**Kick-off: welding robot arm, 12 kg**

Our dealers equip small and medium metalworking shops that can't find enough welders. They need a floor-mounted six-axis welding robot arm with a hollow wrist, so that the torch cable doesn't snag on fixtures. We plan 300 a year.

**Performance**
- Payload 12 kg, reach 1455 mm to the wrist centre. The tool's centre of mass may lie 100 mm ahead of the tool face and 80 mm off its axis.
- Main joints at least 220°/s, wrist joints at least 400°/s.
- Base turns ±150°, wrist bends ±120°, tool turns ±180°.
- Repeatability 0.08 mm.
- 20 000 hours before a main drive is replaced.

**Size and mass**
- At most 230 kg as delivered, lifted by truck forks of 150 x 50 mm.
- Over the last 450 mm before the tool face, no wider than 230 mm. The last 60 mm before the tool face must fit within 150 mm diameter, to get between clamps.

**Interfaces**
- Four M16 anchors on a 300 mm square.
- Tool face to ISO 9409-1-63-4-M6.
- Torch cable up to 23 mm.
- Our existing cabinet: three-phase 220 V, 24 V DC, one size 16B and one size 10B connector.

**Environment and safety**
- Spatter and grinding dust; IP54.
- ISO 10218-1. No joint may sag when power fails. Mechanical ends of travel at base, shoulder and elbow must stop the loaded arm from full speed.
- It must still know its position after four weeks without power.

**Cost and works**
- Works cost of the arm, without cabinet: €7,000.
- We are a foundry with a machine shop. We can't grind gear teeth or other curved profiles, and only the gantry mill travels more than 800 mm.

# The design

**What the joints must carry**

I start with the worst pose, the whole arm stretched out level. My mass estimates are 33 kg for the lower arm, 25 for the elbow, 14 for the forearm and 4.5 for the wrist. With 12 kg at the tool's centre of mass, the shoulder holds (33 x 0.32 + 25 x 0.70 + 14 x 1.07 + 4.5 x 1.3 + 12 x 1.53) x 9.81 = about 660 N m. The elbow holds about 210. At the wrist the tool hangs √(216² + 80²) = 230 mm from the bending axis. That is 27 N m, or 30 with the wrist's own weight. The tool axis sees 12 x 9.81 x 0.08 = 9.4 N m.

A spring balancer would relieve the shoulder. But a reducer rated at 800 N m already carries 660, so a balancer only adds mass, cost and something that sweeps behind the arm. I leave it out. The links are 140 mm from the base axis to the shoulder, 640 to the elbow, then 190 across and 648 along the forearm: 140 + 640 + √(190² + 648²) = 1455.

**A 23 mm cable through a 150 mm wrist**

The wrist's envelope decides its reducer. A hollow strain-wave unit of size 32 has a 147 mm flange, which leaves only 1.5 mm of wall round it inside 150. Size 25 has a 115 mm flange, fits under a 132 mm ring, and has a 29 mm bore. A centre tube of 28 outside and 26 inside then passes the cable, but not its end fittings.

Next, where do the last two motors go? Behind the elbow they would need two concentric shafts through axis 4. Round a 26 mm way, a 1 mm liner, two 2 mm tubes and three gaps of 0.5 come to 39 mm, and the size 32 unit there has a bore of 36. So both motors lie across the forearm's hump and drive belts in its two sides. One belt turns the size 20 unit of axis 5. The other reaches axis 6 through a short shaft, mitre gears and a 33 to 47 spur pair. Both motors are the same 400 W type on the same kind of plate, which serves the cost aim. Their leads must now cross axis 4, so its 35 mm tube holds a liner with the 26 mm way and a crescent beside it.

**Drives**

The three main joints need cycloidal reducers. Making them would need ground lobes, which we can't do, and 300 arms a year don't pay for the machines. I buy complete units with main bearings and seals, and we cut only the gears that drive them.

- Axis 1: 6 N m x 103.5 x 0.85 = 528 N m, for 500 rated. The unit bears 1250 at peak. It is hollow, so the harness rises through it and the motor stands 120 mm aside on a 23 to 97 gear pair.
- Axis 2: 8.5 x 115.3 x 0.85 = 833, for 660 held. The unit is rated 800, and 2000 at peak against 1500 from the drive.
- Axis 3: 4 x 94.3 x 0.85 = 321, for 210 held. The unit is rated 410.
- Axis 4: 1.27 x 80 x 0.7 = 71, for less than 40 held with the forearm's hump. The unit is rated 76.
- Axis 5: also 71 from the motor, but the unit limits it to 34, for 30 held.
- Axis 6: 1.27 x 52.2 x 0.6 = 40, for 9.4 held. The unit is rated 39. At the 63 N m peak the mitre gears pass 63 / (50 x 47 / 33) = 0.9 N m, plus losses, of their 2.

The suns are 16MnCr5, case-hardened, with enough backlash to live with unground flanks. The fast pairs are hobbed in tempered 42CrMo4 and not quenched afterwards, so they keep the hob's accuracy.

A plain turned C45 ring clamps each main reducer to its casting, covers it and carries one of that joint's zero holes. Those of axes 1 and 2 also carry stops.

**Iron below, aluminium above**

We pour our own castings, and 300 a year suits sand moulds; cores form the hollow links in one piece. The base is plain cast iron, the turret and lower arm ductile iron. At the shoulder an emergency stop sends an estimated 2100 N m through six M12 screws, which hold 6 x 55 kN x 0.15 x 0.055 m = 2720. Each head presses with 55 000 / 111 mm² = 495 MPa. Ductile iron bears that, A356 doesn't.

Beyond the elbow mass counts more, because it loads both joints behind it. Elbow housing, forearm and wrist are A356; iron at the same walls would weigh 2.6 times as much. The lower arm is about 820 mm long, so both hubs are cut in one holding on the gantry mill. The forearm's two wrist seats are bored in line, in one holding.

Covers, rear cap and trunk hood are milled aluminium. The connector panel, floor plate and drum lid are cut from sheet, and the gaskets from flat rubber. The cable guides are printed in PA12, since their shapes would each need a mould. Shafts, tubes and rings are turned.

**Wires that survive the turning**

All cores rise through axis 1 in one 22 mm trunk inside a 29 mm tube. It lies free for 0.95 m in the base and that tube, so 170° of turn twists it by 180° a metre. On the turret it splits into leads under a hood. The harness loops round the shoulder, climbs the lower arm in clips and loops again round the elbow.

Axis 4 turns ±190°, too much for a short twist inside the tube. Behind it, four leads of 4.8 mm lie as a flat band in a drum, with a rolling bend of radius 20 between hub and wall. Nothing slides.

A 2.6 Ah cell in the base feeds the encoders with 0.3 mA: 8700 hours.

**Ends of travel**

The stretched arm has about 92 kg m² about axis 1. A steel dog on the turning ring meets a mild steel blade on the base, which bends and is then replaced. I estimate that 950 J bend it by 36° with 34 kN, in 12° of overrun, and that it gives out at 1180 J, after some 15°. A drive that still pushes with 1250 N m through those 15° adds 330 J. At the motor's top speed, 260°/s, the sum would be ½ x 92 x 4.54² = 950 for the arm, some 140 for the rotor and 330, or 1420 J: 240 too much. A wider blade would take that, but would strike dog, ring, screws and base harder. So drive 1 is limited to 3800 rpm, in its own settings, where no welding program can raise it. That leaves the 220°/s that the memo asks, and ½ x 92 x 3.85² + 100 + 330 = 1110 J.

The shoulder and elbow have polyurethane sleeves on steel bushes. They hold the shoulder drive's peak plus the weight, (1500 + 660) / 0.119 m = 18.2 kN, but absorb only about 15 J.

**Building and servicing it**

The base reducer goes into the turret with its ring, and both are lowered on to the base. Then come motor 1, the shoulder drive, the lower arm, and the elbow built up on the bench. The forearm follows with its cable tube, then the wrist, the belts and the harness. Each wrist belt is tensioned by sliding its motor plate, whose screws lie between the strands, so a key reaches them with the belt on. Grease plugs are reached from outside. Paired 3 mm holes across each joint take a pin gauge for zeroing.

**Check against the memo**

- Reach: met, 1455 mm. Payload: the drives hold 12 kg, but the base unit's tilting moment stays open.
- Tool's centre of mass: met; axis 5 is tightest, 30 of 34 N m.
- Speed: met. The base makes 220°/s, at its drive's limit, and the other main joints at least 255°/s; the slowest wrist joints make 450°/s, at their motors' top speed of 6000 rpm.
- Travel: met, ±170°, ±140° and ±220°.
- Repeatability and IP54: to be tested.
- Spatter: not shown. The harness has only a plain fabric sleeve, and the leads in the forearm's open trough lie bare. Both need a spatter-proof sleeve.
- 20 000 hours: to be tested. The shoulder unit works hardest. At an estimated mean of 470 N m and 21 rpm it gives 6000 x 15/21 x (800/470)^(10/3) = 25 000 h.
- Mass: met, 207 kg with about 12 kg of lifting brackets. Their openings are 190 x 90 mm.
- Width: met, 200.4 mm over the covers and 132 mm at the wrist's end.
- Anchors, tool face, supply and connectors: met, by 18 mm holes on a 300 mm square, four M6 on 63 mm with an 80 mm spigot, 220 V motors, 24 V brakes, and a 16B and a 10B socket.
- Torch cable: met for size. 23 mm passes, but must be drawn in without end fittings, and it bows out of the open fork when the wrist bends. There it can still snag, and a guard across the fork would block the wrist: can the dealers accept the bow, once we've measured it on a real cable?
- Sagging: met by a brake in every motor; the shoulder's holds 20 x 115.3 = 2300 N m for 660, and axis 4's, the tightest, 104 for under 40.
- Position memory: met, about a year.
- Full-speed stops: axis 1 to be tested at 220°/s, since 1180 J against 1110 is a narrow margin between two estimates. Its ring first needs dowels to the turret: the blade brings 34 kN x 0.15 m = 5100 N m, and the M8 screws hold 8 x 29 kN x 0.15 x 0.11 m = 3800. Shoulder and elbow missed: 15 J against about 950 and 245 with their motors' rotors. Before release both joints need bending steel stops like the base's, for those energies plus the work of weight and drive, and rings, screws and castings must be checked for their load. The elbow's range must give up the degrees through which its stop bends, or the lower arm runs into the wrist motors' plugs.
- ISO 10218-1: not shown. The stops above must be mended, and the risk assessment, stopping distances and cabinet's stop circuit worked out.
- Cost: not costed. Before release, quotes for bought parts and our own hours must be added up against the €7,000. Our own castings, turned rings, identical wrist motors and unground gears serve it.

Four more weak spots. The emergency stop's 2100 N m is over the shoulder unit's peak rating of 2000, so I need the supplier's limit for such stops. The base unit's tilting moment is an estimated 1660 of 1760 N m in normal work and over 2100 in such a stop, so I need the supplier's limit there too. Even the 1660 must be worked out again from weighed parts, and drive 2's peak lowered if it comes out over the rating. The elbow buffer's foot already presses on A356 with up to 207 MPa at its edge, so the steel stop, which pushes harder, needs a broader seat there, and that seat needs a load test. The main reducers' outlines must also be checked against the supplier's drawings before we order. None of the changes named here is in the model yet: it still has the polyurethane sleeves at shoulder and elbow, the elbow's full range and the narrow seat.

design.py (build123d, millimetres) builds the pieces and their assembly, and ends with product, the parts list, where each made piece names the folder of its shop programs. Its other words: bodies: what moves as one, the first standing still; joins: how the copies of a body hold; joints: a tree, each at 0 in the pose drawn; couples: gears, screws, belts and cables; cables: drawn only; order: each copy with the way it comes from, and how far; show: about six seconds of the product at work; stands: false if it is held, hung or bolted down; mounted: what a wall, door or bench holds; yearly: how many are made in a year; spec: the ratings, loads, sizes and flows of such a product; drives: what moves each axis; tools: tool points with their payload. Part 1 of 5:

FILE: design.py
"""Six-axis hollow-wrist welding arm: 12 kg payload, 1455 mm reach."""

import math
from bisect import bisect
from functools import cache
from itertools import accumulate
from math import cos, radians, sin
from typing import NamedTuple

from build123d import *


# ---- Skeleton
SHOULDER_OUT, SHOULDER_UP = 140, 475  # axis 2 from axis 1, and from the floor
ARM_LENGTH = 640  # axis 2 to axis 3
ELBOW_OFFSET = 190  # axis 3 to axis 4
WRIST_X = 648  # along axis 4, from above axis 3 to the wrist centre
LEAN, RISE, BEND = 33.5, 40, 7

# ---- Fits and fasteners
FIT, WIDE_FIT = 0.04, 0.12  # a pilot is this much under its bore; the second in milled slots, and in bores too wide for a boring head
GRIP = 0.02  # a journal is this much over its bearing's bore; half of it on small ones
LEAD = 0.5  # lead-in chamfer
BACKLASH, QUENCHED_BACKLASH = 0.03, 0.06  # of each gear, in modules: left as hobbed, and case-hardened after hobbing
CLEAR = {3: 3.4, 4: 4.5, 5: 5.5, 6: 6.6, 8: 9, 10: 11, 12: 13.5}  # clearance holes
HEAD = {3: 5.5, 4: 7, 5: 8.5, 6: 10, 8: 13, 10: 16, 12: 18}  # ISO 4762 heads
SINK = {3: 6.5, 4: 7.8, 5: 9.5, 6: 11, 8: 14.5, 10: 17.5, 12: 20}  # counterbores
PITCH = {3: 0.5, 4: 0.7, 5: 0.8, 6: 1, 8: 1.25, 10: 1.5, 12: 1.75}
HEX_KEY = {3: 2.5, 4: 3, 5: 4, 6: 5, 8: 6, 10: 8, 12: 10}
CORD, GROOVE_W, GROOVE_DEEP = 2, 2.8, 1.55  # O-rings, squeezed by 22 %
GLAND = 3 * CORD  # the recess of an O-ring round a pilot is this much wider than the pilot
GASKET_T, SEAL_T = 1.5, 1.2  # flat rubber: as cut, and as squeezed
SQUEEZE = 1.6  # a grommet is this much over its hole
DOWEL, DOWEL_LONG = 5, 16  # ISO 8734, clocks a link on its reducer's output
WAVE_DOWEL = (4, 10)  # the dowel that a strain-wave unit's hole is made for; two also locate the rear cap
DIAMOND = (6, WAVE_DOWEL[0] - FIT / 2, 3.5, 1)  # a diamond pin in each link clocks it on its unit: length of the shank; diameter, length and lands of the head
ZERO_HOLE = (3, 4)  # H7, and depth: a pair stands across each joint, and takes the two pins of a gauge at the axis's zero
FILLER, FILLER_SEAT, FILLER_RING = 10, 18, 1  # grease plugs DIN 908 M10 x 1, on copper rings
FILLER_DEEP, GREASE_WAY = 12, 6  # depth of a plug's thread, and the drilled way behind it
TAPPING, TAPPING_PILOT, TAPPING_CLEAR = (3.5, 16, 6.6, 2.9), 2.7, 4  # pan-head screws for plastics: thread, length, diameter and height of the head; their holes
STOCK = 3  # machining stock on the castings
HEAD_RELIEF = (14, 6)  # drilled for the heads of the screws that hold a casting on the table


# ---- RV cycloidal reducers, bought as complete units with main bearings and output seal: z = 0 between the discs, the output looks to +z
class Cycloid(NamedTuple):
    d: float
    flange: float  # its thickness
    spigot: float  # behind the flange
    body: float  # in front of it
    bolt_r: float
    bolts: int
    screw: int
    seat: float  # the flange's mounting face lies so far behind z = 0
    back: float  # so does the output's rear face, and the floors of its pockets lie as far in front
    face: float  # mounting face of the output
    output: float
    hub: float  # the output's diameter inside the housing
    bore: float  # through the middle
    link_r: float  # screws to the link: radius, degrees to each side of a pair's middle, thread, depth
    link_spread: float
    link_screw: int
    link_deep: float
    dowel_r: float
    module: float  # of the spur stage
    sun: int
    planet: int
    planet_w: float
    crank: float  # diameter of a planet's shaft
    pocket: float  # over each crank
    hollow: bool = False  # the planets lie behind the unit, round a hollow sun

    @property
    def front(self):
        return self.face - PILOT - 1


class Case(NamedTuple):
    """The ring that clamps a unit's flange, covers it, and carries the joint's stops."""
    unit: Cycloid
    d: float
    grip: float  # of ring and flange, under the screws' heads


RV_1 = Cycloid(234, 14, 200, 176, 110, 8, 8, 31, 34, 49, 150, 128, 36, 52, 10.5, 10, 21, 34, 1.25, 51, 30, 10, 15, 28, hollow=True)
RV_2 = Cycloid(197, 14, 160, 166, 92.5, 12, 6, 31, 34, 49, 150, 128, 36, 55, 11.5, 12, 21, 34, 1, 21, 60, 10, 15, 63)
RV_3 = Cycloid(159, 12, 126, 132, 74, 12, 5, 24, 27, 40, 114, 98, 28, 42, 11, 8, 15, 26.5, 1, 18, 42, 8, 12, 45)
CASE_1, CASE_2, CASE_3 = Case(RV_1, 240, 46), Case(RV_2, 204, 48), Case(RV_3, 168, 40)
PINS, CRANKS = 40, 3  # the cranks turn once for each pin in a turn of the joint
PILOT = 3  # depth of a unit's output in its link
SPIGOT = 7  # length of a unit's spigot
SKIRT_GAP = 0.5  # a case's skirt stays clear of the flange's rim and of the casting, so that the screws clamp the flange
WHEEL_1, PINION_1, MODULE_1 = 97, 23, 2
REDUCER_1_Z, REDUCER_2_Y, REDUCER_3_Y = 287, 92, 19  # the planes between the discs


# ---- Servo motors: z = 0 is the flange's face, the shaft points to -z
class Servo(NamedTuple):
    flange: float
    pilot: float
    bolt_circle: float
    screw: int
    plate: float  # thickness of the flange
    body: float  # across the flats
    stator: float  # where the stator ends
    rear: float  # across the brake housing
    brake: float  # where that ends
    cap: float  # diameter of the encoder cap
    length: float
    shaft: tuple  # diameter, length
    key: tuple  # width, height above the shaft, length


MOTOR_1 = Servo(130, 110, 145, 8, 12, 124, 98, 120, 120, 78, 145, (22, 55), (6, 2.5, 24))
MOTOR_2 = Servo(130, 110, 145, 8, 12, 124, 140, 120, 160, 76, 178, (22, 55), (6, 2.5, 24))
MOTOR_3 = Servo(130, 110, 145, 8, 12, 114, 72, 90, 118, 72, 140, (16, 40), (5, 2, 18))
MOTOR_4 = Servo(60, 50, 70, 5, 8, 60, 68, 60, 108, 60, 128, (14, 30), (5, 2, 25))
MOTOR_5 = Servo(60, 50, 70, 5, 8, 60, 62, 60, 100, 60, 119, (14, 30), (5, 2, 25))  # with flying leads from its end
MOTOR_OUTLETS = [(-12, 0), (12, 0)]
MOTOR_1_Y, MOTOR_1_Z = -MODULE_1 * (WHEEL_1 + PINION_1) / 2, 403
MOTOR_2_Y, MOTOR_3_Y = 38, -23
MOTOR_PLATE_1 = (134, 10, 5)  # bright plate under motor 1: across, thickness, length of its pilot


class Plug(NamedTuple):
    """A keyed plug that two M3 screws hold on a motor."""
    length: float
    width: float
    height: float
    pitch: float  # of the screws
    nose: tuple  # length, width, depth


LARGE_PLUG, SMALL_PLUG, ENCODER_PLUG = Plug(44, 40, 18, 32, (30, 20, 6)), Plug(18, 24, 13, 17, (12, 10, 5)), Plug(18, 20, 9, 13, (12, 6, 5))
PLUG_THREAD = 9  # depth of the tapped holes in the motors


# ---- Hollow strain-wave units, to their data sheets: z = 0 is the seat, the output looks to +z
class Wave(NamedTuple):
    d: float
    flange: float
    bolt_circle: float
    screw: int
    body: float
    depth: float
    face: float
    length: float
    bore: float
    shaft: float
    output: float
    output_circle: float
    output_holes: int
    output_screw: int
    input: float
    input_circle: float
    input_screw: int
    dowel: float  # angle of the dowel hole in the output's screw circle

    @property
    def tail(self):
        return self.face + 1 - self.length


WAVE_4 = Wave(147, 11, 132, 5, 115, 32.5, 25, 65.5, 36, 44, 97, 72, 12, 5, 54, 45, 4, 345)
WAVE_5 = Wave(95, 8, 84, 3, 74, 25.5, 19, 51.5, 21, 26, 62, 46, 8, 4, 34, 27.5, 3, 180)
WAVE_6 = Wave(115, 9, 102, 4, 90, 27.5, 21, 55.5, 29, 35, 76, 57, 12, 4, 42, 35.5, 3, 345)
RATIO_4, RATIO_5, RATIO_6 = 50, 80, 50

# ---- Base
FOOT, FOOT_T, FOOT_CORNER = 370, 22, 28
ANCHOR_PITCH, ANCHOR_D, ANCHOR_SEAT = 300, 18, 32
FOOT_DOWELS = [(-175, v * 90) for v in (-1, 1)]  # 10 H7
DECK_Z, DECK_T = REDUCER_1_Z - RV_1.face + PILOT, 24
CONE = [(170, FOOT_T), (143, 130), (122, DECK_Z)]  # radius and height: root, waist, top
CONE_FLAT = [(153, FOOT_T), (131, 200)]  # a flat on each side makes room for the brackets
BASE_WALL = 10
BOX_X, BOX_W, BOX_Z, BOX_ROUND = 202, 160, 166, 22  # connector box
PANEL_W, PANEL_H, PANEL_Z, PANEL_T = 146, 124, 90, 4
WINDOW_W, WINDOW_H = 118, 96
PANEL_SCREWS = [(u * 66, v) for u in (-1, 1) for v in (-55, 0, 55)]
SOCKET_PLACES, SOCKET_LENGTHS = [(0, -29), (0, 29)], (113, 93)  # power and signal, bulkhead housings of size 16B and 10B
SOCKET_W, SOCKET_T, SOCKET_CUT, SOCKET_PITCH = 43, 4, (28, 35), (10, 32)  # flange; cut-out and screws: so much shorter than the flange, and so wide
FLOOR_PLATE, FLOOR_Z = (171, 157, 196, 84, 1.5), 7  # shuts the foot: radius, half width, end and half width under the box, thickness; its upper face
FLOOR_CLIP, CLINCH = (70, 66), (8.7, 0.9, 11, 4)  # holds the trunk near the sockets; shank and body of its M6 clinch nut
EARTH_Z, EARTH_INSIDE = 14, (45, 0)  # earth screws under the panel and under the deck
DRAIN = (-30, 52, 115, 229)  # grease way of reducer 1: x, its inner and outer end in y, height
BOARD, BOARD_HOLES, STANDOFF = (112, 40, 1.6), [(u * 52, v * 15) for u in (-1, 1) for v in (-1, 1)], 50
BOARD_ROUND, BOARD_PLUG, CELL_AT, BOARD_UP = 3, (0, -12), (0, 9), 12
FLAT_HOLES, FLAT_HOLE = (150, 128), (6, 7)  # heights of two holes in each flat; their thread and depth
# The stop of axis 1 is met at 171.7 degrees. Its mild steel blade bears the drive's peak torque elastically. 950 J bend it by 36 degrees with 34 kN,
# in 12 degrees of overrun; it gives out at 1180 J. Drive 1 is limited to 220 degrees a second, at which the stretched arm, the rotor and a drive that
# still pushes bring 1110 J. The blade is changed after such a run.
STOP_X, STOP_Z, STOP_PAD, STOP_BOSS = 165, 160, (76, 116, 174), (90, 136)  # its seat; length, width and top of the pad; width and underside of the boss in the box
STOP_BLADE, STOP_FOOT, STOP_ROOT, STOP_CORNER, STOP_PITCH = (50, 20, 86), (92, 16), 10, 9, (26, 66)  # length, thickness, height; width and thickness of its foot
DOG, DOG_Z, DOG_FLAT, DOG_PITCH = (20, 60, 60), 243, 110, (42, 34)  # its body: thickness, width, height; its lower end; the floor of its slot
DOG_RIB, DOG_TOE = (34, 20), (13, 15)  # how far the rib stands out, and its width; its full part reaches so far below and above the body's lower end
TUBE_1 = (32, 29, 56, 44, 377)  # cable tube: outside, bore, flange, screw circle, top
TRUNK_D, TRUNK_CLIP_OUT = 22, 22  # all cores in one sleeve
FORK, FORK_WALL, FORK_ROUND = (80, 200, 100), 5, 10  # slices of rectangular tube
FORK_X, FORK_Y = 101, 300
TAB, TAB_Y, TAB_SCREWS = (70, 116, 20), 215, [(-17, -44), (17, -44)]

# ---- Turret
TURRET_Z = REDUCER_1_Z + RV_1.seat
TURRET_R, TURRET_TOP, BOSS_R, BOSS_TOP, TUBE_SEAL_Z = 126, 366, 44, 394, 366
HOOD_1, HOOD_1_Y, HOOD_1_WALL, HOOD_1_PITCH = (66, 56, 46), -4, 3, (52, 40)  # over the trunk's end, where its cores are sorted into leads
HOOD_OUTLET, HOOD_LEADS = (-4, 21, 32), (15, -3, 22)  # holes for the harness in its side (y, height, diameter) and for the leads of motors 1 and 2 in its top (x, y, diameter)
BOSS_FACE = (111, 63, 25)  # the milled seat of that hood: its width, the diameter of its corners, and its rear edge, clear of the shroud
CHAMBER_TOP, WHEEL_Z, WHEEL_W = 355, 337, 14
SUN_SHAFT = (45, 34, 40)  # diameter, bore, lower journal
SUN_TOP_BEARING, SUN_LOW_BEARING, TUBE_SEAL = (45, 58, 7), (40, 52, 7), (32, 45, 7)
SUN_SPRING, SPRING_PRESS = (57.6, 52, 0.5, 2), 0.3  # the top bearing's outer ring slides under this wave spring: outside, bore, sheet, working height
PINION_ROOM, PINION_FLOOR = 58, 333
PAD_Z = MOTOR_1_Z - MOTOR_PLATE_1[1]
LOBE = [(26, 321), (62, 360), (66, 372), (66, PAD_Z + STOCK)]  # housing of the pinion: radius, height
SHOULDER_R, SHROUD_WALL, SHROUD_Y, CHIN_Y = 102, 9, 26, -34
SEAT_2_Y = REDUCER_2_Y - RV_2.seat
TURRET_BACK = [(62, 474), (104, 356)]  # the shroud runs out backward through these
LUG_ANGLE, LUG_R, LUG_W, LUG_Y = 116, 119, 30, 85
PLUG_Z = 368
SHOULDER_FILLER = (-24, 48.5, 96)  # grease inlet of reducer 2, behind its motor: x from axis 2, y, seat above the axis
HARNESS_HOLE = (56, 400, 42)  # through the shoulder wall
DECK_CLIP = (24, 107)  # screw of the harness clip on the turret's deck

# ---- Lower arm: x runs from axis 2 to axis 3, z to the front
HUB_2 = (100, REDUCER_2_Y + RV_2.face - PILOT, 176)  # radius, inner and outer face
HUB_3 = (80, REDUCER_3_Y + RV_3.face - PILOT, 104)
SHANK = [(40, 142, 172, -88, 84, 4, 0), (105, 141, 180, -92, 64, 4, 0), (165, 128, 178, -86, 50, 4, 0), (240, 112, 166, -80, 40, 4, 0), (330, 99, 154, -74, 36, 4, 0),
         (420, 88, 142, -69, 38, 4, 0), (500, 76, 128, -63, 46, 4, 0), (560, 62, 112, -60, 58, 4, 0), (615, 60, 100, -62, 66, 4, 0)]
HUB_FALL = 0.03  # draft of the hubs' outer faces
ARM_WALL = 7
SLOTS, SLOT = [(215, -17, -5), (432, -12, 3)], (104, 26)  # middle and slant; length and width
SLOT_INSERT, SLOT_LEADS = 6, [(7, 20), (9, 35)]  # a rubber insert is bonded into the upper slot, and grips two leads: diameter, and place from its middle
ARM_HOLE = (385, -17, 32)  # the leads of motor 3 enter the shank here
# Stops of axes 2 and 3: polyurethane sleeves on clamped steel bushes, met 3 degrees past each end of the range
BUFFER, BUSH, BUFFER_SCREW = (34, 24), (22, 3, 25, 4), 12  # sleeve: outside, length; bush: outside, depth of its pilot's seat, diameter and thickness of its collar
BUSH_FOOT, BUSH_GAP = 6, 0.3  # a bush stands on a foot as wide as its sleeve, and its pilot stays clear of the seat's floor
BUSH_TOP = BUSH_FOOT + BUFFER[1] + BUSH[3]
RANGE_2, RANGE_3, OVERRUN = (-150, 85), (-85, 175), 3
BUFFER_2_R, BUFFER_2_Y = CASE_2.d / 2 - 2, 114  # two stand out of case 2
ARM_LUG, LUG_FLARE = (108, 130, 108), 17  # they meet this lug on the arm: its ends and its top; each flank's angle
BUFFER_3, BUFFER_3_Y = (106, 44), 60  # one stands on the neck, and meets the shank's edges: radius and angle, height of its seat
CLAMP_X = (290, 460)  # harness clamps on the outer face

# ---- Elbow housing, forearm and wrist: x along axis 4, y toward the motors, z away from axis 3
BARREL_R, BARREL_X, BARREL_WALL = 86, 281, 8
COLLAR_R, COLLAR_X, TAIL_R, TAIL_X = 96, 236, 78, 108  # the barrel swells round unit 4, and narrows to the rear
WAVE_4_X = 260
NECK_SLANT = 42
NECK = [(30, -80, 70, -48, 52, 3.5, 0), (85, -76, 48, -52, 58, 3.5, 0), (135, -73, 24, -52, 58, 3.2, 0), (185, -75, 36, -52, 56, 3, 0), (230, -78, 56, -50, 52, 3, 0), (262, -70, 60, -44, 44, 3, 0)]
ELBOW_R, HOOD = 84, (-12, 20)  # plate behind reducer 3; the hood over motor 3: rear end, thickness
CABLE_HOLE, CABLE_BOSS, BOSS_HOLES = (113, -141, 38), (29, 61), 24  # place and diameter; radius and height of its rim; radius of the four M3 holes in that
SLEEVE_HOLE, SLEEVE_BOSS = (128, -106, 42), (28, 58)  # the same on the far side, between the two ends of the shank's sweep
PLUG_BOSS, PLUG_BOSS_Y = (77, -193), 68  # carries the clip of the long plug
WRIST_PLUG_BOSS, WRIST_PLUG_Y = (165, 0), -89  # carries the clips of the plugs for motors 5 and 6
LOOP_PAD = (213, 99, 16)  # on the rim behind motor 3, for the clip of the slot's leads: angle, radius, width
ELBOW_FILLER = (-77, 14.5, 19)  # grease inlet of reducer 3, behind its motor: seat, y, height above axis 3
CASE_4_X, CASE_4_FLOOR, MOTOR_4_X, CAP_X = 94, 108, 116, 71  # belt case: rim, floor, motor seat, outer face of the cap
CASE_4_R, CASE_4_END, CASE_4_RIM, MOTOR_4_ANGLE = 58, 52, 10, 7
PADS_X, PAD, PAD_PITCH = (132, 238), (24, 74, 102), 50  # accessory pads: length, width, height
SHAFT_4, SHAFT_4_NECK, SHAFT_4_BEARING = (40, 36), (37.8, 20), (40, 52, 7)  # the neck makes room for the screws' heads
# The torch cable, of 23 at most, is drawn in without its end fittings; when the wrist bends, it bows out of the open fork
TUBE_4, TORCH_WAY, LINER_WALL, LINER_GAP = (35, 33), 26, 1.2, 0.2  # a steel tube with a liner: the torch cable has the round way to itself, the wrist motors' leads a crescent beside it
TUBE_4_BEARING, TUBE_4_GRIP, TONGUE = (35, 44, 5), 0.03, (12, 12)  # it runs in the cap, and is pressed into its flange; width and length of the two tongues that drive the hub
TUBE_FLANGE, TUBE_FLANGE_PILOT, TUBE_LIP = (84, 60, 18, 5), (58, 11), 3  # under the root screws: width, height, corner, thickness; its pilot; the rounded lip that stops the tube
ROOT_RELIEF = (99, 63, 28, 36)  # milled seat of that flange, and room for the screws' heads: width, height, corner, length
LEAD_D, LEAD_PLACES, CRESCENT = 4.8, (-7.5, -2.5, 2.5, 7.5), 46  # the four leads side by side, and half the crescent's angle
# They are clamped in a hub on the tube, and lie as a flat band round it, through a rolling bend of radius 20 and back along the wall of a drum on the cap.
# Over the 380 degrees of axis 4 that bend rolls through 124, and the band's wrap on the hub runs from 52 to 308; nothing slides, and no lead moves on an edge.
HUB_R, HUB_X, HUB_NOSE, LEAD_BEND, LEAD_GRIP = 35, (38, 69.5), (25, 30), 15, 0.3  # radius and ends; radius and end of its bell mouth; the leads' least fixed bend; their squeeze
HUB_CLAMP_SEAT, HUB_CLAMP_SCREWS, HUB_PIN = 18, [(-21, 64.5), (17, 46)], (30.5, 64)  # screws of the clamp, and the one through a tongue: seats and places
DRUM_R, DRUM_WALL, DRUM_X, DRUM_LID = 80, 2.5, (37.5, 59.5), 2  # inside radius of its wide half; its mouth and its floor
DRUM_LOOP, DRUM_OUTLET, DRUM_BUSH = 85, 155, (8.4, 10)  # angles of the bend at rest and of the outlet; width and length of the notch for its bush
DRUM_EARS, DRUM_FEET, DRUM_FOOT_SEAT = [(86, 10), (86, 60), (86, 125), (47, 200)], [(43, 15), (43, 85), (43, 150)], 64  # screws of the lid, and into the cap: radius and angle
CAP_WALL, HEAD_SINK_4 = 7, 3  # the heads of the screws of motor 4 are sunk clear of the belt
CAP_SLOT = (5, WAVE_DOWEL[0] + FIT)  # length and width: the cap's far dowel has a slot, which points at the near one
ROOT_X, ROOT_T, GUSSET = 282, 14, (388, 55)  # forearm flange; where its gussets end, and their radius there
ROOT_FACE = ROOT_X + ROOT_T + 2
SIDE_ROOT, SIDE_TOP, SIDE_KNEE, SIDE_LOW, TIP_R = 287, 112, 505, -7, 59
BELLY = (455, 280)  # the underside leaves its straight here, with this radius
SIDE_Y, COVER_T, COVER_SKIN, RIM = 88, 11, 3.5, 10
GAP_Y, FLOOR_Y, SEAT_Y = 68, 76, 62  # between the cheeks; floors of the belt rooms; seats of the motor plates
TROUGH, BRIDGE_X = (52, 30.5), 484  # half width and crown of the trough; front of the motor room
COVER_SCREWS = [(702, 0), (585, -32.5), (505, -6.5), (426, -2), (347, -2), (588, 78), (507, 105), (426, 107), (347, 107), (292, 66)]
MOTOR_5_Z, MOTOR_PLATE, MOTOR_PLATE_PITCH = 68, (100, 62, 6), (84, 18)  # the screws lie between the belt's strands
LEAD_HOLE, LEAD_HOLE_AT = 18, (66, 17)  # from the trough into each belt room: x from midway between the motors, and z
MOTOR_PLUGS, MOTOR_PLUGS_AT = [(40, 14), (30, 10)], [(16, 11.5), (16, 27.5)]  # unlike plugs for power and encoder on the floor of each belt room, placed likewise
BELLY_BOSS = (488, -10, 8, 82)  # under each cheek: x, z, radius, outer end
WAVE_5_Y, BOSS_5_R, BOSS_5_Y, BOSS_5_GAP = -49, 52, -34, 2.5  # the boss is faced; the wrist keeps this gap to its cast side


class Htd(NamedTuple):
    pitch: float
    width: float
    line: float  # from a pulley's tips to the pitch line
    back: float  # from there to the belt's back
    groove: float
    face: float  # of a pulley
    flange: float


class Belt(NamedTuple):
    driver: int
    driven: int
    teeth: int
    size: Htd


HTD_3, HTD_5 = Htd(3, 9, 0.38, 1, 1.3, 10.3, 1.2), Htd(5, 15, 0.57, 1.2, 2.2, 17, 1.5)  # they bear 81 and 270 N
BELT_4, BELT_5, BELT_6 = Belt(20, 32, 80, HTD_5), Belt(60, 60, 208, HTD_3), Belt(60, 44, 255, HTD_3)  # at the drives' peaks they pull 239, 46 and 63 N
PULLEY_HUB, CLAMP_HUB, BELT_4_X = (26, 7.5), (58, 9), 97  # diameter and length of the hubs
WAVE_6_X, RING_R, RING_BACK = 85, 66, 54
WAVE_6_RELIEF = 0.3  # under the back of unit 6, which sits on its flange alone
RING_T, FLANGE_D, FLANGE_X = 4, 86, 116  # steel ring over unit 6; tool flange
RING_GAP, RING_SEAL_R = 0.2, 62  # an O-ring under the ring's skirt runs round unit 6 and the pocket of its pinion
TOOL_CIRCLE, TOOL_RECESS, TOOL_SPIGOT, TOOL_DEEP = 63, 40, 80, 6  # ISO 9409-1-63-4-M6
GEAR_6, PINION_6, MITRE, MITRE_BACK = 47, 33, 20, 20  # module 1, as near to 1 to 1 as the hollow gear's bore allows; mounting distance of the mitre gears
SHAFT_6_Y, PINION_6_ROOM = (GEAR_6 + PINION_6) / 2, PINION_6 + 3
GEAR_6_X, GEAR_6_W = WAVE_6_X + WAVE_6.tail, 10
GEAR_FLOOR = GEAR_6_X - GEAR_6_W - 1
GEAR_BOX = (31.5, 26, 28, 35)  # outside and inside radius, outer and inner face of its back wall
WRIST_FILLERS, WRIST_FILLER_DEEP = ((37, 16.5), (42, 34)), 14  # grease goes in at the knuckle's back and out on top of the gear box: place and seat of each plug, depth of their holes
EAR = (35, -20, -33)  # radius and faces of the ear on unit 5
KNUCKLE_R, KNUCKLE_Y, TRUNNION, TRUNNION_SHOULDER = 17, 57.5, (35, 47, 7), 19
MITRE_ROOM, MITRE_SEAL = 24, (22, 28, 4)  # the seal in the trunnion shuts this room; the mitre gear passes through it
BELL, BELL_SCREWS, BELL_SEAT, BELL_HOLE = (34, 62, 10, 5), [(0, v * 26.5) for v in (-1, 1)], 6, 6  # bell mouth before the centre tube: width, height, thickness, corner; its screws, their grip and the depth of their holes
CARTRIDGE, CARTRIDGE_NOSE = (56, 76, 66, 80), 32  # body, flange, screw circle, outer face; its nose reaches into the pulley
CARTRIDGE_Y, SHIM = FLOOR_Y - 1.5, 0.2  # its seat, and the shim there, chosen from 0.1 to 0.4 to set the mesh of the mitre gears
SHORT_BEARING, SHORT_BEARINGS_Y, SHORT_KEY = (10, 26, 8), (66, 78), (3, 1.2, 6)  # the outer one lies under the belt
WRIST_BEARING, PINION_BEARING, PINION_BEARING_X = (12, 24, 6), (15, 24, 5), 35
WRIST_SPACER, SPACER_GROOVE = 19, (22, 4.2)  # between their outer rings: bore; groove for the two set screws that lock it
CENTRE_SEAL, CENTRE_TUBE, CENTRE_COLLAR = (28, 37, 4), (28, TORCH_WAY), (46, 2)  # the collar is shut in between unit 6 and the tool flange


# ---------------------------------------------------------------- Helpers
CUT = Mode.SUBTRACT
UP = (Align.CENTER, Align.CENTER, Align.MIN)


def along_x(y=0, z=0):
    """A plane whose normal is +x; its own x and y are y and z."""
    return Plane((0, y, z), x_dir=(0, 1, 0), z_dir=(1, 0, 0))


def along_y(x=0, z=0):
    """A plane whose normal is +y; its own x and y are x and -z."""
    return Plane((x, 0, z), x_dir=(1, 0, 0), z_dir=(0, 1, 0))


def along_z(x=0, y=0):
    return Plane((x, y, 0))


def polar(r, angle):
    return r * cos(radians(angle)), r * sin(radians(angle))


def circle_of(r, count, start=0):
    return [polar(r, start + 360 * k / count) for k in range(count)]


def spin(profile, on=Plane.XY, mode=Mode.ADD):
    """Revolves (radius, height) corners about the plane's normal; a third number rounds that corner."""
    with BuildSketch(mode=Mode.PRIVATE) as half:
        Polygon(*[p[:2] for p in profile], align=None)
        for r, h, radius in (p for p in profile if len(p) > 2):
            fillet(half.vertices().sort_by_distance((r, h, 0))[0], radius)
    upright = Plane(on.origin, x_dir=on.x_dir, z_dir=-on.y_dir)
    return revolve(upright * half.face(), Axis(on.origin, on.z_dir), mode=mode)


def rounds(d, start, end, on=Plane.XY, at=((0, 0),), mode=Mode.ADD):
    """Cylinders between two heights above a plane."""
    with Locations(on.offset(min(start, end))), Locations(*at):
        Cylinder(d / 2, abs(end - start), align=UP, mode=mode)


def holes(d, start, end, on=Plane.XY, at=((0, 0),)):
    rounds(d, start, end, on, at, CUT)


def seat(d, mouth, floor, on=Plane.XY, over=0):
    """A bore with a lead-in at its mouth; over clears what stands above the mouth."""
    way = math.copysign(1, floor - mouth)
    rim = [(d / 2 + LEAD, mouth - way * over)] if over else []
    spin([(0, mouth - way * over), *rim, (d / 2 + LEAD, mouth), (d / 2, mouth + way * LEAD), (d / 2, floor), (0, floor)], on, CUT)


def sealed_seat(d, mouth, floor, on=Plane.XY):
    """The bore for a pilot, with the recess of an O-ring round its mouth."""
    recess = mouth + math.copysign(GROOVE_DEEP, floor - mouth)
    holes(d + GLAND, mouth, recess, on)
    seat(d, recess, floor, on)


def block(x, y, z, mode=Mode.ADD):
    """A box between two values on each axis."""
    with Locations((sum(x) / 2, sum(y) / 2, sum(z) / 2)):
        Box(abs(x[1] - x[0]), abs(y[1] - y[0]), abs(z[1] - z[0]), mode=mode)


def prism(sketch, start, end, on=Plane.XY, mode=Mode.ADD, taper=0):
    """Extrudes a sketch between two heights above a plane."""
    return extrude([on.offset(start) * f for f in sketch.faces()], abs(end - start), dir=on.z_dir * math.copysign(1, end - start), taper=taper, mode=mode)


def oblong(w, h, r, at=((0, 0),)):
    with BuildSketch(mode=Mode.PRIVATE) as s:
        with Locations(*at):
            RectangleRounded(w, h, r)
    return s.sketch


def slots(length, width, at, angle=0):
    with BuildSketch(mode=Mode.PRIVATE) as s:
        with Locations(*at):
            SlotOverall(length, width, rotation=angle)
    return s.sketch


def outline(corners):
    """A polygon; a third number rounds that corner."""
    with BuildSketch(mode=Mode.PRIVATE) as s:
        Polygon(*[p[:2] for p in corners], align=None)
        for x, y, radius in (p for p in corners if len(p) > 2):
            fillet(s.vertices().sort_by_distance((x, y, 0))[0], radius)
    return s.sketch


def hexagon(flats):
    with BuildSketch(mode=Mode.PRIVATE) as s:
        RegularPolygon(flats / 2, 6, major_radius=False)
    return s.sketch


def flank(module, teeth, steps=4, backlash=BACKLASH):
    """(radius, half angle) up an involute tooth of 20 degrees, from root to tip."""
    pitch, inv = module * teeth / 2, lambda a: math.tan(a) - a
    base, root, tip = pitch * cos(radians(20)), pitch - 1.25 * module, pitch + module
    half = module * (math.pi / 2 - backlash) / (2 * pitch) + inv(radians(20))
    radii = [max(base, root) + (tip - max(base, root)) * (k / steps) ** 1.5 for k in range(steps + 1)]
    return ([(root, half)] if root < base - 0.05 else []) + [(r, half - inv(math.acos(base / r))) for r in radii]


def gear_points(module, teeth, steps, backlash):
    side = flank(module, teeth, steps, backlash)
    tooth = [(r, -a) for r, a in side] + side[::-1]
    return [polar(r, 360 * k / teeth + math.degrees(a)) for k in range(teeth) for r, a in tooth]


def gear(module, teeth, backlash):
    """The outline of a spur gear, with a tooth on +x."""
    points, n = gear_points(module, teeth, 3, backlash), len(flank(module, teeth, 3))
    edges = []
    for k in range(0, len(points), n):
        edges += [Edge.make_spline([Vector(p) for p in points[k:k + n]]), Edge.make_line(points[k + n - 1], points[(k + n) % len(points)])]
    return Face(Wire(edges))


def meshing(teeth, other, toward, other_turn=0):
    """How far a gear is turned to mesh with another that lies in the direction given."""
    return toward - (180 - other * (toward + 180 - other_turn)) % 360 / teeth


def section(x, y0, y1, z0, z1, n, mid, slope):
    """A superelliptic outline across x, widest at height mid, leaning in from there by the draft."""
    y, half, edges = (y0 + y1) / 2, (y1 - y0) / 2, []
    for high in (z1 - mid, z0 - mid):
        lean = min(slope * abs(high), 0.6 * half)
        turns = [k * math.pi / 400 for k in range(401)]
        rise = [abs(sin(t)) ** (2 / n) if 0 < k < 400 else 0 for k, t in enumerate(turns)]
        fine = [Vector(x, y + (half - lean * r) * math.copysign(abs(cos(t)) ** (2 / n), cos(t)), mid + high * r) for t, r in zip(turns, rise)]
        run = [0, *accumulate((b - a).length for a, b in zip(fine, fine[1:]))]
        spots = [(bisect(run, s := run[-1] * k / 12) - 1, s) for k in range(1, 12)]
        points = [fine[0], *(fine[i] + (fine[i + 1] - fine[i]) * ((s - run[i]) / (run[i + 1] - run[i])) for i, s in spots), fine[-1]]
        ways = [Vector(0, -lean, way * high).normalized() * (run[-1] / 12) for way in (1, -1)]
        edges.append(Edge.make_spline(points, ways, parameters=list(range(13)), scale=False))
    return Wire(edges)


def row_at(rows, x):
    """The row at x, on curves through the given rows that never overshoot them."""
    rates = [[(v - u) / (b[0] - a[0]) for u, v in zip(a, b)] for a, b in zip(rows, rows[1:])]
    slopes = [rates[0], *([2 * p * q / (p + q) if p * q > 0 else 0 for p, q in zip(a, b)] for a, b in zip(rates, rates[1:])), rates[-1]]
    k = min(max(bisect([r[0] for r in rows], x) - 1, 0), len(rows) - 2)
    h = rows[k + 1][0] - rows[k][0]
    t = (x - rows[k][0]) / h
    return [(1 + 2 * t) * (1 - t) ** 2 * a + t * (1 - t) ** 2 * h * p + t * t * (3 - 2 * t) * b + t * t * (t - 1) * h * q for a, b, p, q in zip(rows[k], rows[k + 1], slopes[k], slopes[k + 1])]


def body(rows, wall=0, span=None, on=Plane.XY, count=14):
    """A smooth solid along x through rows (x, y0, y1, z0, z1, fullness, widest line); with wall, the room inside it."""
    start, end = span or (rows[0][0], rows[-1][0])
    even = [row_at(rows, start + (end - start) * k / (count - 1)) for k in range(count)]
    return Solid.make_loft([on * section(x, y0 + wall, y1 - wall, z0 + wall, z1 - wall, n, mid, math.tan(radians(1.5))) for x, y0, y1, z0, z1, n, mid in even])


def link_screws(r):
    """Where a link is screwed to a unit's output: a pair of screws between each two cranks."""
    return [polar(r.link_r, 60 + 120 * k + side * r.link_spread) for k in range(CRANKS) for side in (-1, 1)]


def dowel(r):
    return [polar(r.dowel_r, 60)]


def fillers(r):
    """Grease that is pumped in behind the motor passes bearings, discs and pins, and leaves a link's hub over a planet; the middle plug stays shut, and shows the level."""
    return [(0, 0), polar(r.link_r, 120)]


def case_screws(r):
    return circle_of(r.bolt_r, r.bolts, 22.5 if r.bolts == 8 else 0)


def tooling_holes(r):
    """They hold a case on the mill's table."""
    return circle_of(r.bolt_r, 4, 45)


def motor_screws(m):
    return circle_of(m.bolt_circle / 2, 4, 45)


def belt_centres(driver, driven, teeth, size):
    """Centre distance of two pulleys under a belt."""
    step, spare = (driver - driven) * size.pitch / math.pi, (teeth - (driver + driven) / 2) * size.pitch
    return (spare + math.sqrt(spare ** 2 - 2 * step ** 2)) / 4


def radial(on, r, height, angle):
    """A plane on a cylinder about the normal of another, looking outward."""
    out = on.x_dir * cos(radians(angle)) + on.y_dir * sin(radians(angle))
    return Plane(on.origin + on.z_dir * height + out * r, x_dir=on.z_dir, z_dir=out)


def head_relief(on):
    r, deep = HEAD_RELIEF[0] / 2, HEAD_RELIEF[1]
    spin([(0, 0), (r, 0), (r, deep), (0, deep + r / math.tan(radians(59)))], on, CUT)


def grease_port(at, way):
    """The seat and thread of a plug on a plane, and the way behind it."""
    holes(FILLER_SEAT + 2, 0, 10, at)
    holes(FILLER, 0, -FILLER_DEEP, at)
    holes(GREASE_WAY, 0, -way, at)


def zero_holes(name):
    for at in ZERO_HOLES[name]:
        holes(ZERO_HOLE[0], 2, -ZERO_HOLE[1], at)


def wave_dowel(w, turn=0):
    return [polar(w.output_circle / 2, w.dowel + turn)]


def socket_holes(length):
    return [(u * (length - SOCKET_PITCH[0]) / 2, v * SOCKET_PITCH[1] / 2) for u in (-1, 1) for v in (-1, 1)]


def socket_cut(length, at=(0, 0)):
    return oblong(length - SOCKET_CUT[0], SOCKET_CUT[1], 2, [at])


MOTOR_4_AT = polar(belt_centres(*BELT_4), MOTOR_4_ANGLE)
MOTOR_5_X, MOTOR_6_X = (WRIST_X - math.sqrt(belt_centres(*b) ** 2 - MOTOR_5_Z ** 2) for b in (BELT_5, BELT_6))
MOTORS_X = (MOTOR_5_X + MOTOR_6_X) / 2
FORKS = [(u * FORK_X, v) for v in (-1, 1) for u in (-1, 1)]
FORK_SCREWS = [(x + a, v * (TAB_Y + b)) for x, v in FORKS for a, b in TAB_SCREWS]
ANCHORS = [(u * ANCHOR_PITCH / 2, v * ANCHOR_PITCH / 2) for u in (-1, 1) for v in (-1, 1)]
TURRET_TOOLING = tooling_holes(RV_1)[:2]
ELBOW_TOOLING = circle_of(38, 3, 60)  # in the floor of the belt case, for the screws that hold the casting on the table
LEAD_HOLES = [(MOTORS_X + way * LEAD_HOLE_AT[0], LEAD_HOLE_AT[1]) for way in (1, -1)]  # through both cheeks, since they first hold the casting on the table
FLOOR_SCREWS = [*(polar(FLOOR_PLATE[0] - 5, a) for a in (45, 135, 180, 225, 315)), *((x, v * y) for x, y in ((0, FLOOR_PLATE[1] - 5), (FLOOR_PLATE[2] - 5, 45)) for v in (-1, 1))]
STOP_SCREWS = [(u * STOP_PITCH[0] / 2, v * STOP_PITCH[1] / 2) for u in (-1, 1) for v in (-1, 1)]
DOG_SCREWS = [(u * DOG_PITCH[0] / 2, DOG_Z + DOG[2] / 2 + v * DOG_PITCH[1] / 2) for u in (-1, 1) for v in (-1, 1)]
HOOD_1_SCREWS = [(u * HOOD_1_PITCH[0] / 2, u * HOOD_1_PITCH[1] / 2) for u in (-1, 1)]
HOOD_LEAD_HOLES = [(u * HOOD_LEADS[0], HOOD_LEADS[1]) for u in (1, -1)]
ROOT_SCREWS = [polar(WAVE_4.output_circle / 2, a) for side in (0, 180) for a in range(side - 45, side + 46, 30)]
EAR_SCREWS = [polar(WAVE_5.output_circle / 2, 22.5 + 45 * k) for k in range(1, 7)]
RING_SCREWS = [polar(WAVE_6.bolt_circle / 2, 30 * k) for k in range(1, 12)]
CAP_SCREWS = [polar(CASE_4_R - 5, MOTOR_4_ANGLE + a) for a in (80, 145, 215, 280)] + [tuple(m + p for m, p in zip(MOTOR_4_AT, polar(CASE_4_END - 5, MOTOR_4_ANGLE + a))) for a in (-75, 0, 75)]
CAP_DOWELS = [polar(CASE_4_R - 5, MOTOR_4_ANGLE + 180), tuple(m + p for m, p in zip(MOTOR_4_AT, polar(CASE_4_END - 5, MOTOR_4_ANGLE + 37)))]  # the near one centres the cap on axis 4, the far one clocks it
CAP_DOWEL_FLOOR = CASE_4_X - WAVE_DOWEL[1] / 2 - 2
DRUM_SCREWS, LID_SCREWS = ([polar(*at) for at in places] for places in (DRUM_FEET, DRUM_EARS))
PLATE_SLOTS = [(u * MOTOR_PLATE_PITCH[0] / 2, v * MOTOR_PLATE_PITCH[1] / 2) for u in (-1, 1) for v in (-1, 1)]
CARTRIDGE_SCREWS = circle_of(CARTRIDGE[2] / 2, 4, 15)
STANDOFFS = [(u, v + BOARD_UP) for u, v in BOARD_HOLES]
SOCKET_SCREWS = [(y + u, z + v) for (y, z), length in zip(SOCKET_PLACES, SOCKET_LENGTHS) for u, v in socket_holes(length)]
FLANGE_SCREWS = [polar(WAVE_6.output_circle / 2, a) for a in (90, 120, 180, 210, 270, 300)]
TOOL_DOWEL = polar(TOOL_CIRCLE / 2, 15)
PAD_HOLES = [(x, v * PAD_PITCH / 2) for x in PADS_X for v in (-1, 1)]
SHOULDER = along_y(-SHOULDER_OUT, SHOULDER_UP)
ELBOW = along_y(0, -ELBOW_OFFSET)
MOTOR_4_SEAT = Plane((0, *MOTOR_4_AT), x_dir=(0, *polar(1, MOTOR_4_ANGLE)), z_dir=(1, 0, 0))  # its own x lies along the belt
SIDE = Plane.XZ  # its own x and y are x and z, its normal is -y
ROOT_TURN = 180 / WAVE_4.output_holes  # of the output of unit 4
MITRE_END = MITRE_BACK + WRIST_BEARING[2]
SPACER_SCREWS = [radial(along_x(SHAFT_6_Y), 0, (MITRE_END + PINION_BEARING_X) / 2, angle) for angle in (90, 270)]
AT_WRIST_FILLERS = [radial(along_y(), WRIST_FILLERS[0][1], WRIST_FILLERS[0][0], 180), radial(along_x(), WRIST_FILLERS[1][1], WRIST_FILLERS[1][0], 90)]
SHOULDER_PORT = Plane((SHOULDER_FILLER[0] - SHOULDER_OUT, SHOULDER_FILLER[1], SHOULDER_UP + SHOULDER_FILLER[2])), SHOULDER_FILLER[2] - MOTOR_2.pilot / 2 + 10  # each with the length of its way
ELBOW_PORT = Plane((*ELBOW_FILLER[:2], ELBOW_FILLER[2] - ELBOW_OFFSET), z_dir=(-1, 0, 0)), -ELBOW_FILLER[0] - MOTOR_3.pilot / 2 + 8
LOOP_SEAT = radial(ELBOW, LOOP_PAD[1], ELBOW_FILLER[1], -LOOP_PAD[0])
BUFFERS_2 = [radial(Plane.XY, BUFFER_2_R, BUFFER_2_Y - REDUCER_2_Y, end + way * (OVERRUN + LUG_FLARE) - 90) for end, way in zip(RANGE_2, (-1, 1))]  # on case 2
BUFFER_3_AT = (polar(*BUFFER_3)[0], polar(*BUFFER_3)[1] - ELBOW_OFFSET)
EYE, EYE_HOLE = radial(Plane.XY, CASE_2.d / 2, 2, -75), (8, 14)  # on top of the shoulder, in case 2: thread and depth
ZERO_HOLES = {
    "Base": [radial(Plane.XY, CONE[-1][0] + 1, DECK_Z - 8, 90)], "Case 1": [radial(Plane.XY, CASE_1.d / 2, RV_1.face - 12, -90)],
    "Case 2": [radial(Plane.XY, CASE_2.d / 2, RV_2.face - 12, -15)], "Case 3": [radial(Plane.XY, CASE_3.d / 2, RV_3.face - 12, 195)],
    "Lower arm": [radial(along_y(), HUB_2[0], HUB_2[1] + 8, 75), radial(along_y(ARM_LENGTH), HUB_3[0], HUB_3[1] + 8, 105)],
    "Elbow housing": [radial(along_x(), COLLAR_R, BARREL_X - 8, 225)],
    "Forearm": [radial(along_x(), COLLAR_R - 1, ROOT_X + 5, 225), radial(along_y(WRIST_X), BOSS_5_R, BOSS_5_Y - 3.5, -90)],
    "Wrist housing": [radial(along_y(), EAR[0], (EAR[1] + EAR[2]) / 2 + 1, -90), radial(along_x(), RING_R, WAVE_6_X - 8, 105)],
    "Tool flange": [radial(Plane.XY, FLANGE_D / 2, FLANGE_X - TOOL_DEEP - 3, 105)],
}

# ---------------------------------------------------------------- Base
def base_shell(wall):
    """The cone with its flats and the connector box; with wall, the room inside them."""
    low, top = (-1, DECK_Z - DECK_T) if wall else (FOOT_T, DECK_Z + STOCK)
    (r0, z0), (r1, z1), (r2, z2) = CONE
    (f0, h0), (f1, h1) = CONE_FLAT
    lean = (f0 - f1) / (h1 - h0)
    with BuildPart() as p:
        foot = [(r0 - wall, low), (r0 - wall - 0.5, z0)] if wall else [(r0, low)]
        spin([(0, low), *foot, (r1 - wall, z1, 900), (r2 - wall + (z2 - top) * 0.17, top, 6 if wall else 1), (0, top)])
        for side in (-1, 1):
            edge = [(side * (f0 - wall - lean * (z - h0)), z) for z in (-5, z2 + 10)]
            prism(outline([*edge, (side * FOOT, z2 + 10), (side * FOOT, -5)]), -FOOT, FOOT, along_x(), CUT)
        half, roof = BOX_W / 2 - wall, BOX_Z - wall
        prism(outline([(-half - 3, low), (half + 3, low), (half, roof, BOX_ROUND - wall), (-half, roof, BOX_ROUND - wall)]), 0, BOX_X + (-1.4 * wall - 3 if wall else STOCK), along_x())
    return p.part


@cache
def base_outside():
    with BuildPart() as p:
        prism(oblong(FOOT, FOOT, FOOT_CORNER), FOOT_T, -STOCK, taper=2)
        add(base_shell(0))
        prism(oblong(2 * (BOX_X + STOCK - 150), BOX_W + 6, 4, [(150, 0)]), FOOT_T, -STOCK, taper=2)
        prism(oblong(*STOP_PAD[:2], 8, [(STOP_X - 5, 0)]), BOX_Z - 4, STOP_PAD[2], taper=3)
    return p.part


@cache
def base_room():
    with BuildPart() as p:
        add(base_shell(BASE_WALL))
        extrude(p.faces().sort_by(Axis.Z)[0], STOCK - 1, dir=(0, 0, -1))
        prism(oblong(WINDOW_W, WINDOW_H, 10, [(0, PANEL_Z)]), BOX_X - 30, BOX_X + STOCK + 1, along_x())
        prism(oblong(STOP_PAD[0], STOP_BOSS[0], 8, [(STOP_X - 16, 0)]), STOP_BOSS[1], STOP_Z, mode=CUT)
    return p.part


def floor_outline(grow=0):
    r, half, end, box = (v + grow for v in FLOOR_PLATE[:4])
    with BuildSketch(mode=Mode.PRIVATE) as s:
        Circle(r)
        Rectangle(2 * r, 2 * half, mode=Mode.INTERSECT)
        with Locations((end / 2, 0)):
            Rectangle(end, 2 * box)
        fillet(s.vertices().filter_by_position(Axis.X, -r + 1, FOOT), 12)
    return s.sketch


def stop_slot():
    return oblong(2 * STOP_BLADE[0], STOP_FOOT[0] + WIDE_FIT, STOP_CORNER - 0.5, [(STOP_X + STOP_BLADE[0] / 2 - 0.5, 0)])


def flat_holes():
    (f0, h0), (f1, h1) = CONE_FLAT
    return [Plane((0, side * (f0 + (f1 - f0) * (z - h0) / (h1 - h0)), z), z_dir=(0, side * (h1 - h0), f0 - f1)) for side in (-1, 1) for z in FLAT_HOLES]


def make_base():
    with BuildPart() as p:
        add(base_outside())
        add(base_room(), mode=CUT)
        block((-FOOT, FOOT), (-FOOT, FOOT), (-10, 0), CUT)
        block((-FOOT, FOOT), (-FOOT, FOOT), (DECK_Z, DECK_Z + 10), CUT)
        block((BOX_X, FOOT), (-FOOT, FOOT), (0, DECK_Z), CUT)
        seat(RV_1.output, DECK_Z, DECK_Z - PILOT)  # pilot of the reducer's output
        prism(stop_slot(), STOP_Z, STOP_PAD[2], mode=CUT)
        holes(2 * RV_1.link_r + 30, DECK_Z - DECK_T + 2, DECK_Z - DECK_T - 1)  # face for the screws' heads
        sealed_seat(TUBE_1[0], DECK_Z - DECK_T + 2, DECK_Z)
        holes(6, DECK_Z - DECK_T + 2, DECK_Z - DECK_T + 16, at=[EARTH_INSIDE])
        x, inner, outer, z = DRAIN
        holes(8, DECK_Z, z, at=[(x, inner)])
        holes(FILLER - 1, inner, outer, along_y(x, z))
        holes(FILLER, outer - 10, outer, along_y(x, z))
        holes(FILLER_SEAT, outer, outer + 15, along_y(x, z))
        holes(CLEAR[RV_1.link_screw], DECK_Z, DECK_Z - DECK_T, at=link_screws(RV_1))
        holes(4, DECK_Z - DECK_T + 2, DECK_Z - DECK_T + 14, at=circle_of(TUBE_1[3] / 2, 3))
        prism(floor_outline(0.5), 0, FLOOR_Z + SEAL_T, mode=CUT)
        holes(4, FLOOR_Z, FLOOR_Z + 12, at=FLOOR_SCREWS)
        holes(ANCHOR_D, 0, FOOT_T, at=ANCHORS)  # M16 anchors
        holes(ANCHOR_SEAT, FOOT_T - 2, FOOT_T, at=ANCHORS)
        holes(10, 0, FOOT_T - 6, at=FOOT_DOWELS)
        holes(DOWEL, DECK_Z, DECK_Z - PILOT - DOWEL_LONG / 2 - 2, at=[(x, -y) for x, y in dowel(RV_1)])
        holes(6, BOX_X, BOX_X - 16, along_x(0, EARTH_Z))  # earth point
        holes(12, 0, FOOT_T, at=FORK_SCREWS)
        holes(10, STOP_Z, STOP_Z - 19, along_z(STOP_X), STOP_SCREWS)
        holes(5, BOX_X, BOX_X - 12, along_x(0, PANEL_Z), PANEL_SCREWS)
        for at in flat_holes():
            holes(FLAT_HOLE[0], 1, -FLAT_HOLE[1], at)
        zero_holes("Base")
    return p.part


# ---------------------------------------------------------------- Turret
def shoulder_outline(inset, low):
    """The shoulder from the side: round about axis 2, and running out backward to the turret's rim."""
    r = SHOULDER_R - inset
    centre = Vector(-SHOULDER_OUT, SHOULDER_UP)
    top, front, chin = (centre + Vector(*polar(r, a)) for a in (60, 150, 232))
    (x1, z1), (x2, z2) = TURRET_BACK
    with BuildSketch(mode=Mode.PRIVATE) as s:
        with BuildLine():
            ThreePointArc(top, front, chin)
            FilletPolyline(chin, (-SHOULDER_OUT + 30 + inset, low), (x2 - inset, low), radius=2)
            FilletPolyline((x2 - inset, low), (x2 - inset, z2), (x1 - 0.75 * inset, z1 - 0.7 * inset), top, radius=30)
        make_face()
    return s.sketch


@cache
def turret_casting():
    low = TURRET_Z - STOCK
    with BuildPart() as p:
        spin([(0, low), (TURRET_R - 1.5, low), (TURRET_R, TURRET_TOP - 10), (TURRET_R - 1, TURRET_TOP - 2, 6), (BOSS_R, TURRET_TOP + 1), (0, TURRET_TOP + 1)])
        prism(outline([(-BOSS_R, -BOSS_R, 18), (BOSS_R, -BOSS_R, 18), (BOSS_R, SEAT_2_Y - 5), (-BOSS_R, SEAT_2_Y - 5)]), TURRET_TOP - 2, BOSS_TOP + 2, taper=15)
        spin([(0, LOBE[0][1]), LOBE[0], (*LOBE[1], 14), *LOBE[2:], (0, LOBE[-1][1])], along_z(0, MOTOR_1_Y))
        prism(oblong(MOTOR_PLATE_1[0] - 4, MOTOR_PLATE_1[0] - 4, 12, [(0, MOTOR_1_Y)]), PAD_Z - 23, PAD_Z + STOCK)
        prism(oblong(MOTOR_PLATE_1[0] - 4, 50, 12, [(0, MOTOR_1_Y + 40)]), TURRET_TOP - 6, PAD_Z - 23)
        with BuildPart(mode=Mode.PRIVATE) as shoulder:
            prism(shoulder_outline(0, low + 12), -SEAT_2_Y - STOCK, -CHIN_Y, SIDE)
            prism(outline([(SHROUD_Y, SHOULDER_UP + 120), (SHROUD_Y, SHOULDER_UP - 25, 90), (CHIN_Y, SHOULDER_UP - 108), (CHIN_Y - 20, SHOULDER_UP - 170), (-FOOT, low), (-FOOT, SHOULDER_UP + 120)]), -FOOT, FOOT, along_x(), CUT)
            prism(shoulder_outline(SHROUD_WALL, low + 22), -MOTOR_2_Y + STOCK, FOOT, SIDE, CUT)
        add(shoulder.part)
        lug = Plane(SHOULDER.origin, x_dir=(-sin(radians(LUG_ANGLE)), 0, cos(radians(LUG_ANGLE))), z_dir=(0, 1, 0))
        prism(oblong(LUG_R - SHOULDER_R + 6, LUG_W, 6, [((LUG_R + SHOULDER_R - 6) / 2, 0)]), SHROUD_Y + 14, LUG_Y, lug)
        spin([(0, TURRET_TOP - 4), (11, TURRET_TOP - 4), (10, TURRET_TOP + 4), (0, TURRET_TOP + 4)], along_z(*DECK_CLIP))
        spin([(0, low), (RV_1.spigot / 2 - STOCK + 1, low), (RV_1.spigot / 2 - STOCK, CHAMBER_TOP - STOCK, 4), (0, CHAMBER_TOP - STOCK)], mode=CUT)
        holes(MOTOR_2.pilot - 2 * STOCK, 0, FOOT / 2, SHOULDER.offset(MOTOR_2_Y - STOCK))
        holes(HARNESS_HOLE[2], MOTOR_2_Y - STOCK, FOOT / 2, along_y(*HARNESS_HOLE[:2]))
    return p.part


def make_turret():
    pinion = along_z(0, MOTOR_1_Y)
    with BuildPart() as p:
        add(turret_casting())
        block((-FOOT, FOOT), (-FOOT, FOOT), (TURRET_Z - 10, TURRET_Z), CUT)
        seat(RV_1.spigot, TURRET_Z, CHAMBER_TOP)  # gear chamber, and pilot of reducer 1
        seat(SUN_TOP_BEARING[1] + FIT / 2, CHAMBER_TOP, CHAMBER_TOP + 1 + SUN_TOP_BEARING[2] + SUN_SPRING[3])
        seat(TUBE_SEAL[1], TUBE_SEAL_Z - 1, TUBE_SEAL_Z + TUBE_SEAL[2])
        holes(TUBE_1[0] + 2, CHAMBER_TOP, BOSS_TOP)
        prism(oblong(BOSS_FACE[0], 2 * BOSS_FACE[1], BOSS_FACE[1] / 2, [(0, BOSS_FACE[2] - BOSS_FACE[1])]), BOSS_TOP, BOSS_TOP + 2, mode=CUT)
        holes(4, BOSS_TOP, BOSS_TOP - 12, along_z(0, HOOD_1_Y), HOOD_1_SCREWS)
        grease_port(*SHOULDER_PORT)
        holes(RV_1.screw, TURRET_Z, TURRET_Z + 20, at=case_screws(RV_1))
        holes(CLEAR[6], TURRET_Z, TURRET_TOP, at=TURRET_TOOLING)
        block((-70, 70), (MOTOR_1_Y - 70, MOTOR_1_Y + 70), (PAD_Z, PAD_Z + 10), CUT)
        sealed_seat(PINION_ROOM, PAD_Z, PINION_FLOOR, pinion)
        holes(MOTOR_1.screw, PAD_Z, PAD_Z - 17, pinion, motor_screws(MOTOR_1))
        holes(FILLER_SEAT, MOTOR_1_Y - 70, MOTOR_1_Y - 58, along_y(0, PLUG_Z))
        holes(FILLER, MOTOR_1_Y - 58, MOTOR_1_Y, along_y(0, PLUG_Z))
        holes(CASE_2.d + 3, SEAT_2_Y, LUG_Y + 1, SHOULDER)
        seat(RV_2.spigot, SEAT_2_Y, SEAT_2_Y - SPIGOT - 0.5, SHOULDER)
        holes(MOTOR_2.flange + 46, MOTOR_2_Y - STOCK, MOTOR_2_Y, SHOULDER)
        sealed_seat(MOTOR_2.pilot, MOTOR_2_Y, SEAT_2_Y, SHOULDER)
        holes(MOTOR_2.screw, MOTOR_2_Y, MOTOR_2_Y + 12, SHOULDER, motor_screws(MOTOR_2))  # blind, for the grease behind
        holes(RV_2.screw, SEAT_2_Y, SEAT_2_Y - 17, SHOULDER, case_screws(RV_2))
        holes(24, TURRET_TOP + 2, TURRET_TOP + 5, at=[DECK_CLIP])
        holes(6, TURRET_TOP + 2, TURRET_TOP - 11, at=[DECK_CLIP])
    return p.part


# ---------------------------------------------------------------- Lower arm
HUBS = ((0, HUB_2, RV_2), (ARM_LENGTH, HUB_3, RV_3))


def slot_plane(x, z, slant):
    return Plane((x, 0, z), x_dir=(cos(radians(slant)), 0, sin(radians(slant))), z_dir=(0, 1, 0))


@cache
def insert_plane():
    """On the inner face of the shank in the middle of the upper slot, and square to it."""
    x, z, slant = SLOTS[1]
    point, normal = min(body(SHANK).find_intersection_points(Axis((x, 0, z), (0, 1, 0))), key=lambda hit: hit[0].Y)
    return Plane(point, x_dir=normal.cross(slot_plane(x, z, slant).y_dir), z_dir=normal)


@cache
def arm_hole_plane():
    """On the outer face of the shank, and square to it."""
    x, z, _ = ARM_HOLE
    point, normal = body(SHANK).find_intersection_points(Axis((x, 0, z), (0, 1, 0)))[-1]
    return Plane(point, x_dir=(normal.Y, -normal.X, 0), z_dir=normal)


@cache
def arm_outside():
    with BuildPart() as p:
        add(body(SHANK))
        for x, (r, inner, outer), _ in HUBS:
            with BuildPart():  # the outer face falls away from the parting line
                spin([(0, inner - STOCK), (r, inner - STOCK), (r, outer, 10), (0, outer)], along_y(x))
                prism(outline([(0, -2 * r), (outer - 0.5 - HUB_FALL * 2 * r, -2 * r), (outer - 0.5, 0), (outer - 0.5 - HUB_FALL * 2 * r, 2 * r), (0, 2 * r)]), x - 2 * r, x + 2 * r, along_x(), Mode.INTERSECT)
        near, far, top = ARM_LUG
        flank_at = [(x, (x * sin(radians(LUG_FLARE)) - BUFFER[0] / 2) / cos(radians(LUG_FLARE))) for x in (near, far)]
        prism(outline([(near - 0.5, 0), (flank_at[0][0], -flank_at[0][1], 3), (far, -flank_at[1][1], 3), (far + 0.5, 0), (*flank_at[1], 3), (*flank_at[0], 3)]), top, HUB_2[1] + 10, along_y())
        for x in CLAMP_X:
            back = row_at(SHANK, x)[2]
            spin([(0, back - 6), (20, back - 6), (12, back + 8), (0, back + 9)], along_y(x))
    return p.part


@cache
def arm_room():
    """The hollow of the shank with its two slots, which carry the core. The shank is solid under the stop lug."""
    with BuildPart() as p:
        add(body(SHANK, ARM_WALL, (ARM_LUG[1] + ARM_WALL, ARM_LENGTH - HUB_3[0] - 4)))
        for (x, z, slant), stock in zip(SLOTS, (0, 2)):
            _, inner, outer, *_ = row_at(SHANK, x)
            prism(slots(SLOT[0] - 2 * stock, SLOT[1] - 2 * stock, [(0, 0)]), inner - 45, (inner + outer) / 2, slot_plane(x, z, slant))
        rounds(ARM_HOLE[2], -2 * ARM_WALL, 25, arm_hole_plane())
    return p.part


def insert_seat():
    """The milled upper slot, and the heights between which it is cut."""
    inner = round(row_at(SHANK, SLOTS[1][0])[1])
    return slots(*SLOT, [(0, 0)]), inner - 10, inner + 2 * ARM_WALL + 3, slot_plane(*SLOTS[1])


def make_slot_insert():
    with BuildPart() as p:
        prism(slots(SLOT[0] + 2 * SQUEEZE, SLOT[1] + SQUEEZE, [(0, 0)]), 0, SLOT_INSERT)
        for d, x in SLOT_LEADS:
            holes(d - LEAD_GRIP, 0, SLOT_INSERT, at=[(x, 0)])
    return p.part


def clamp_seat(x):
    return round(row_at(SHANK, x)[2]) + 6
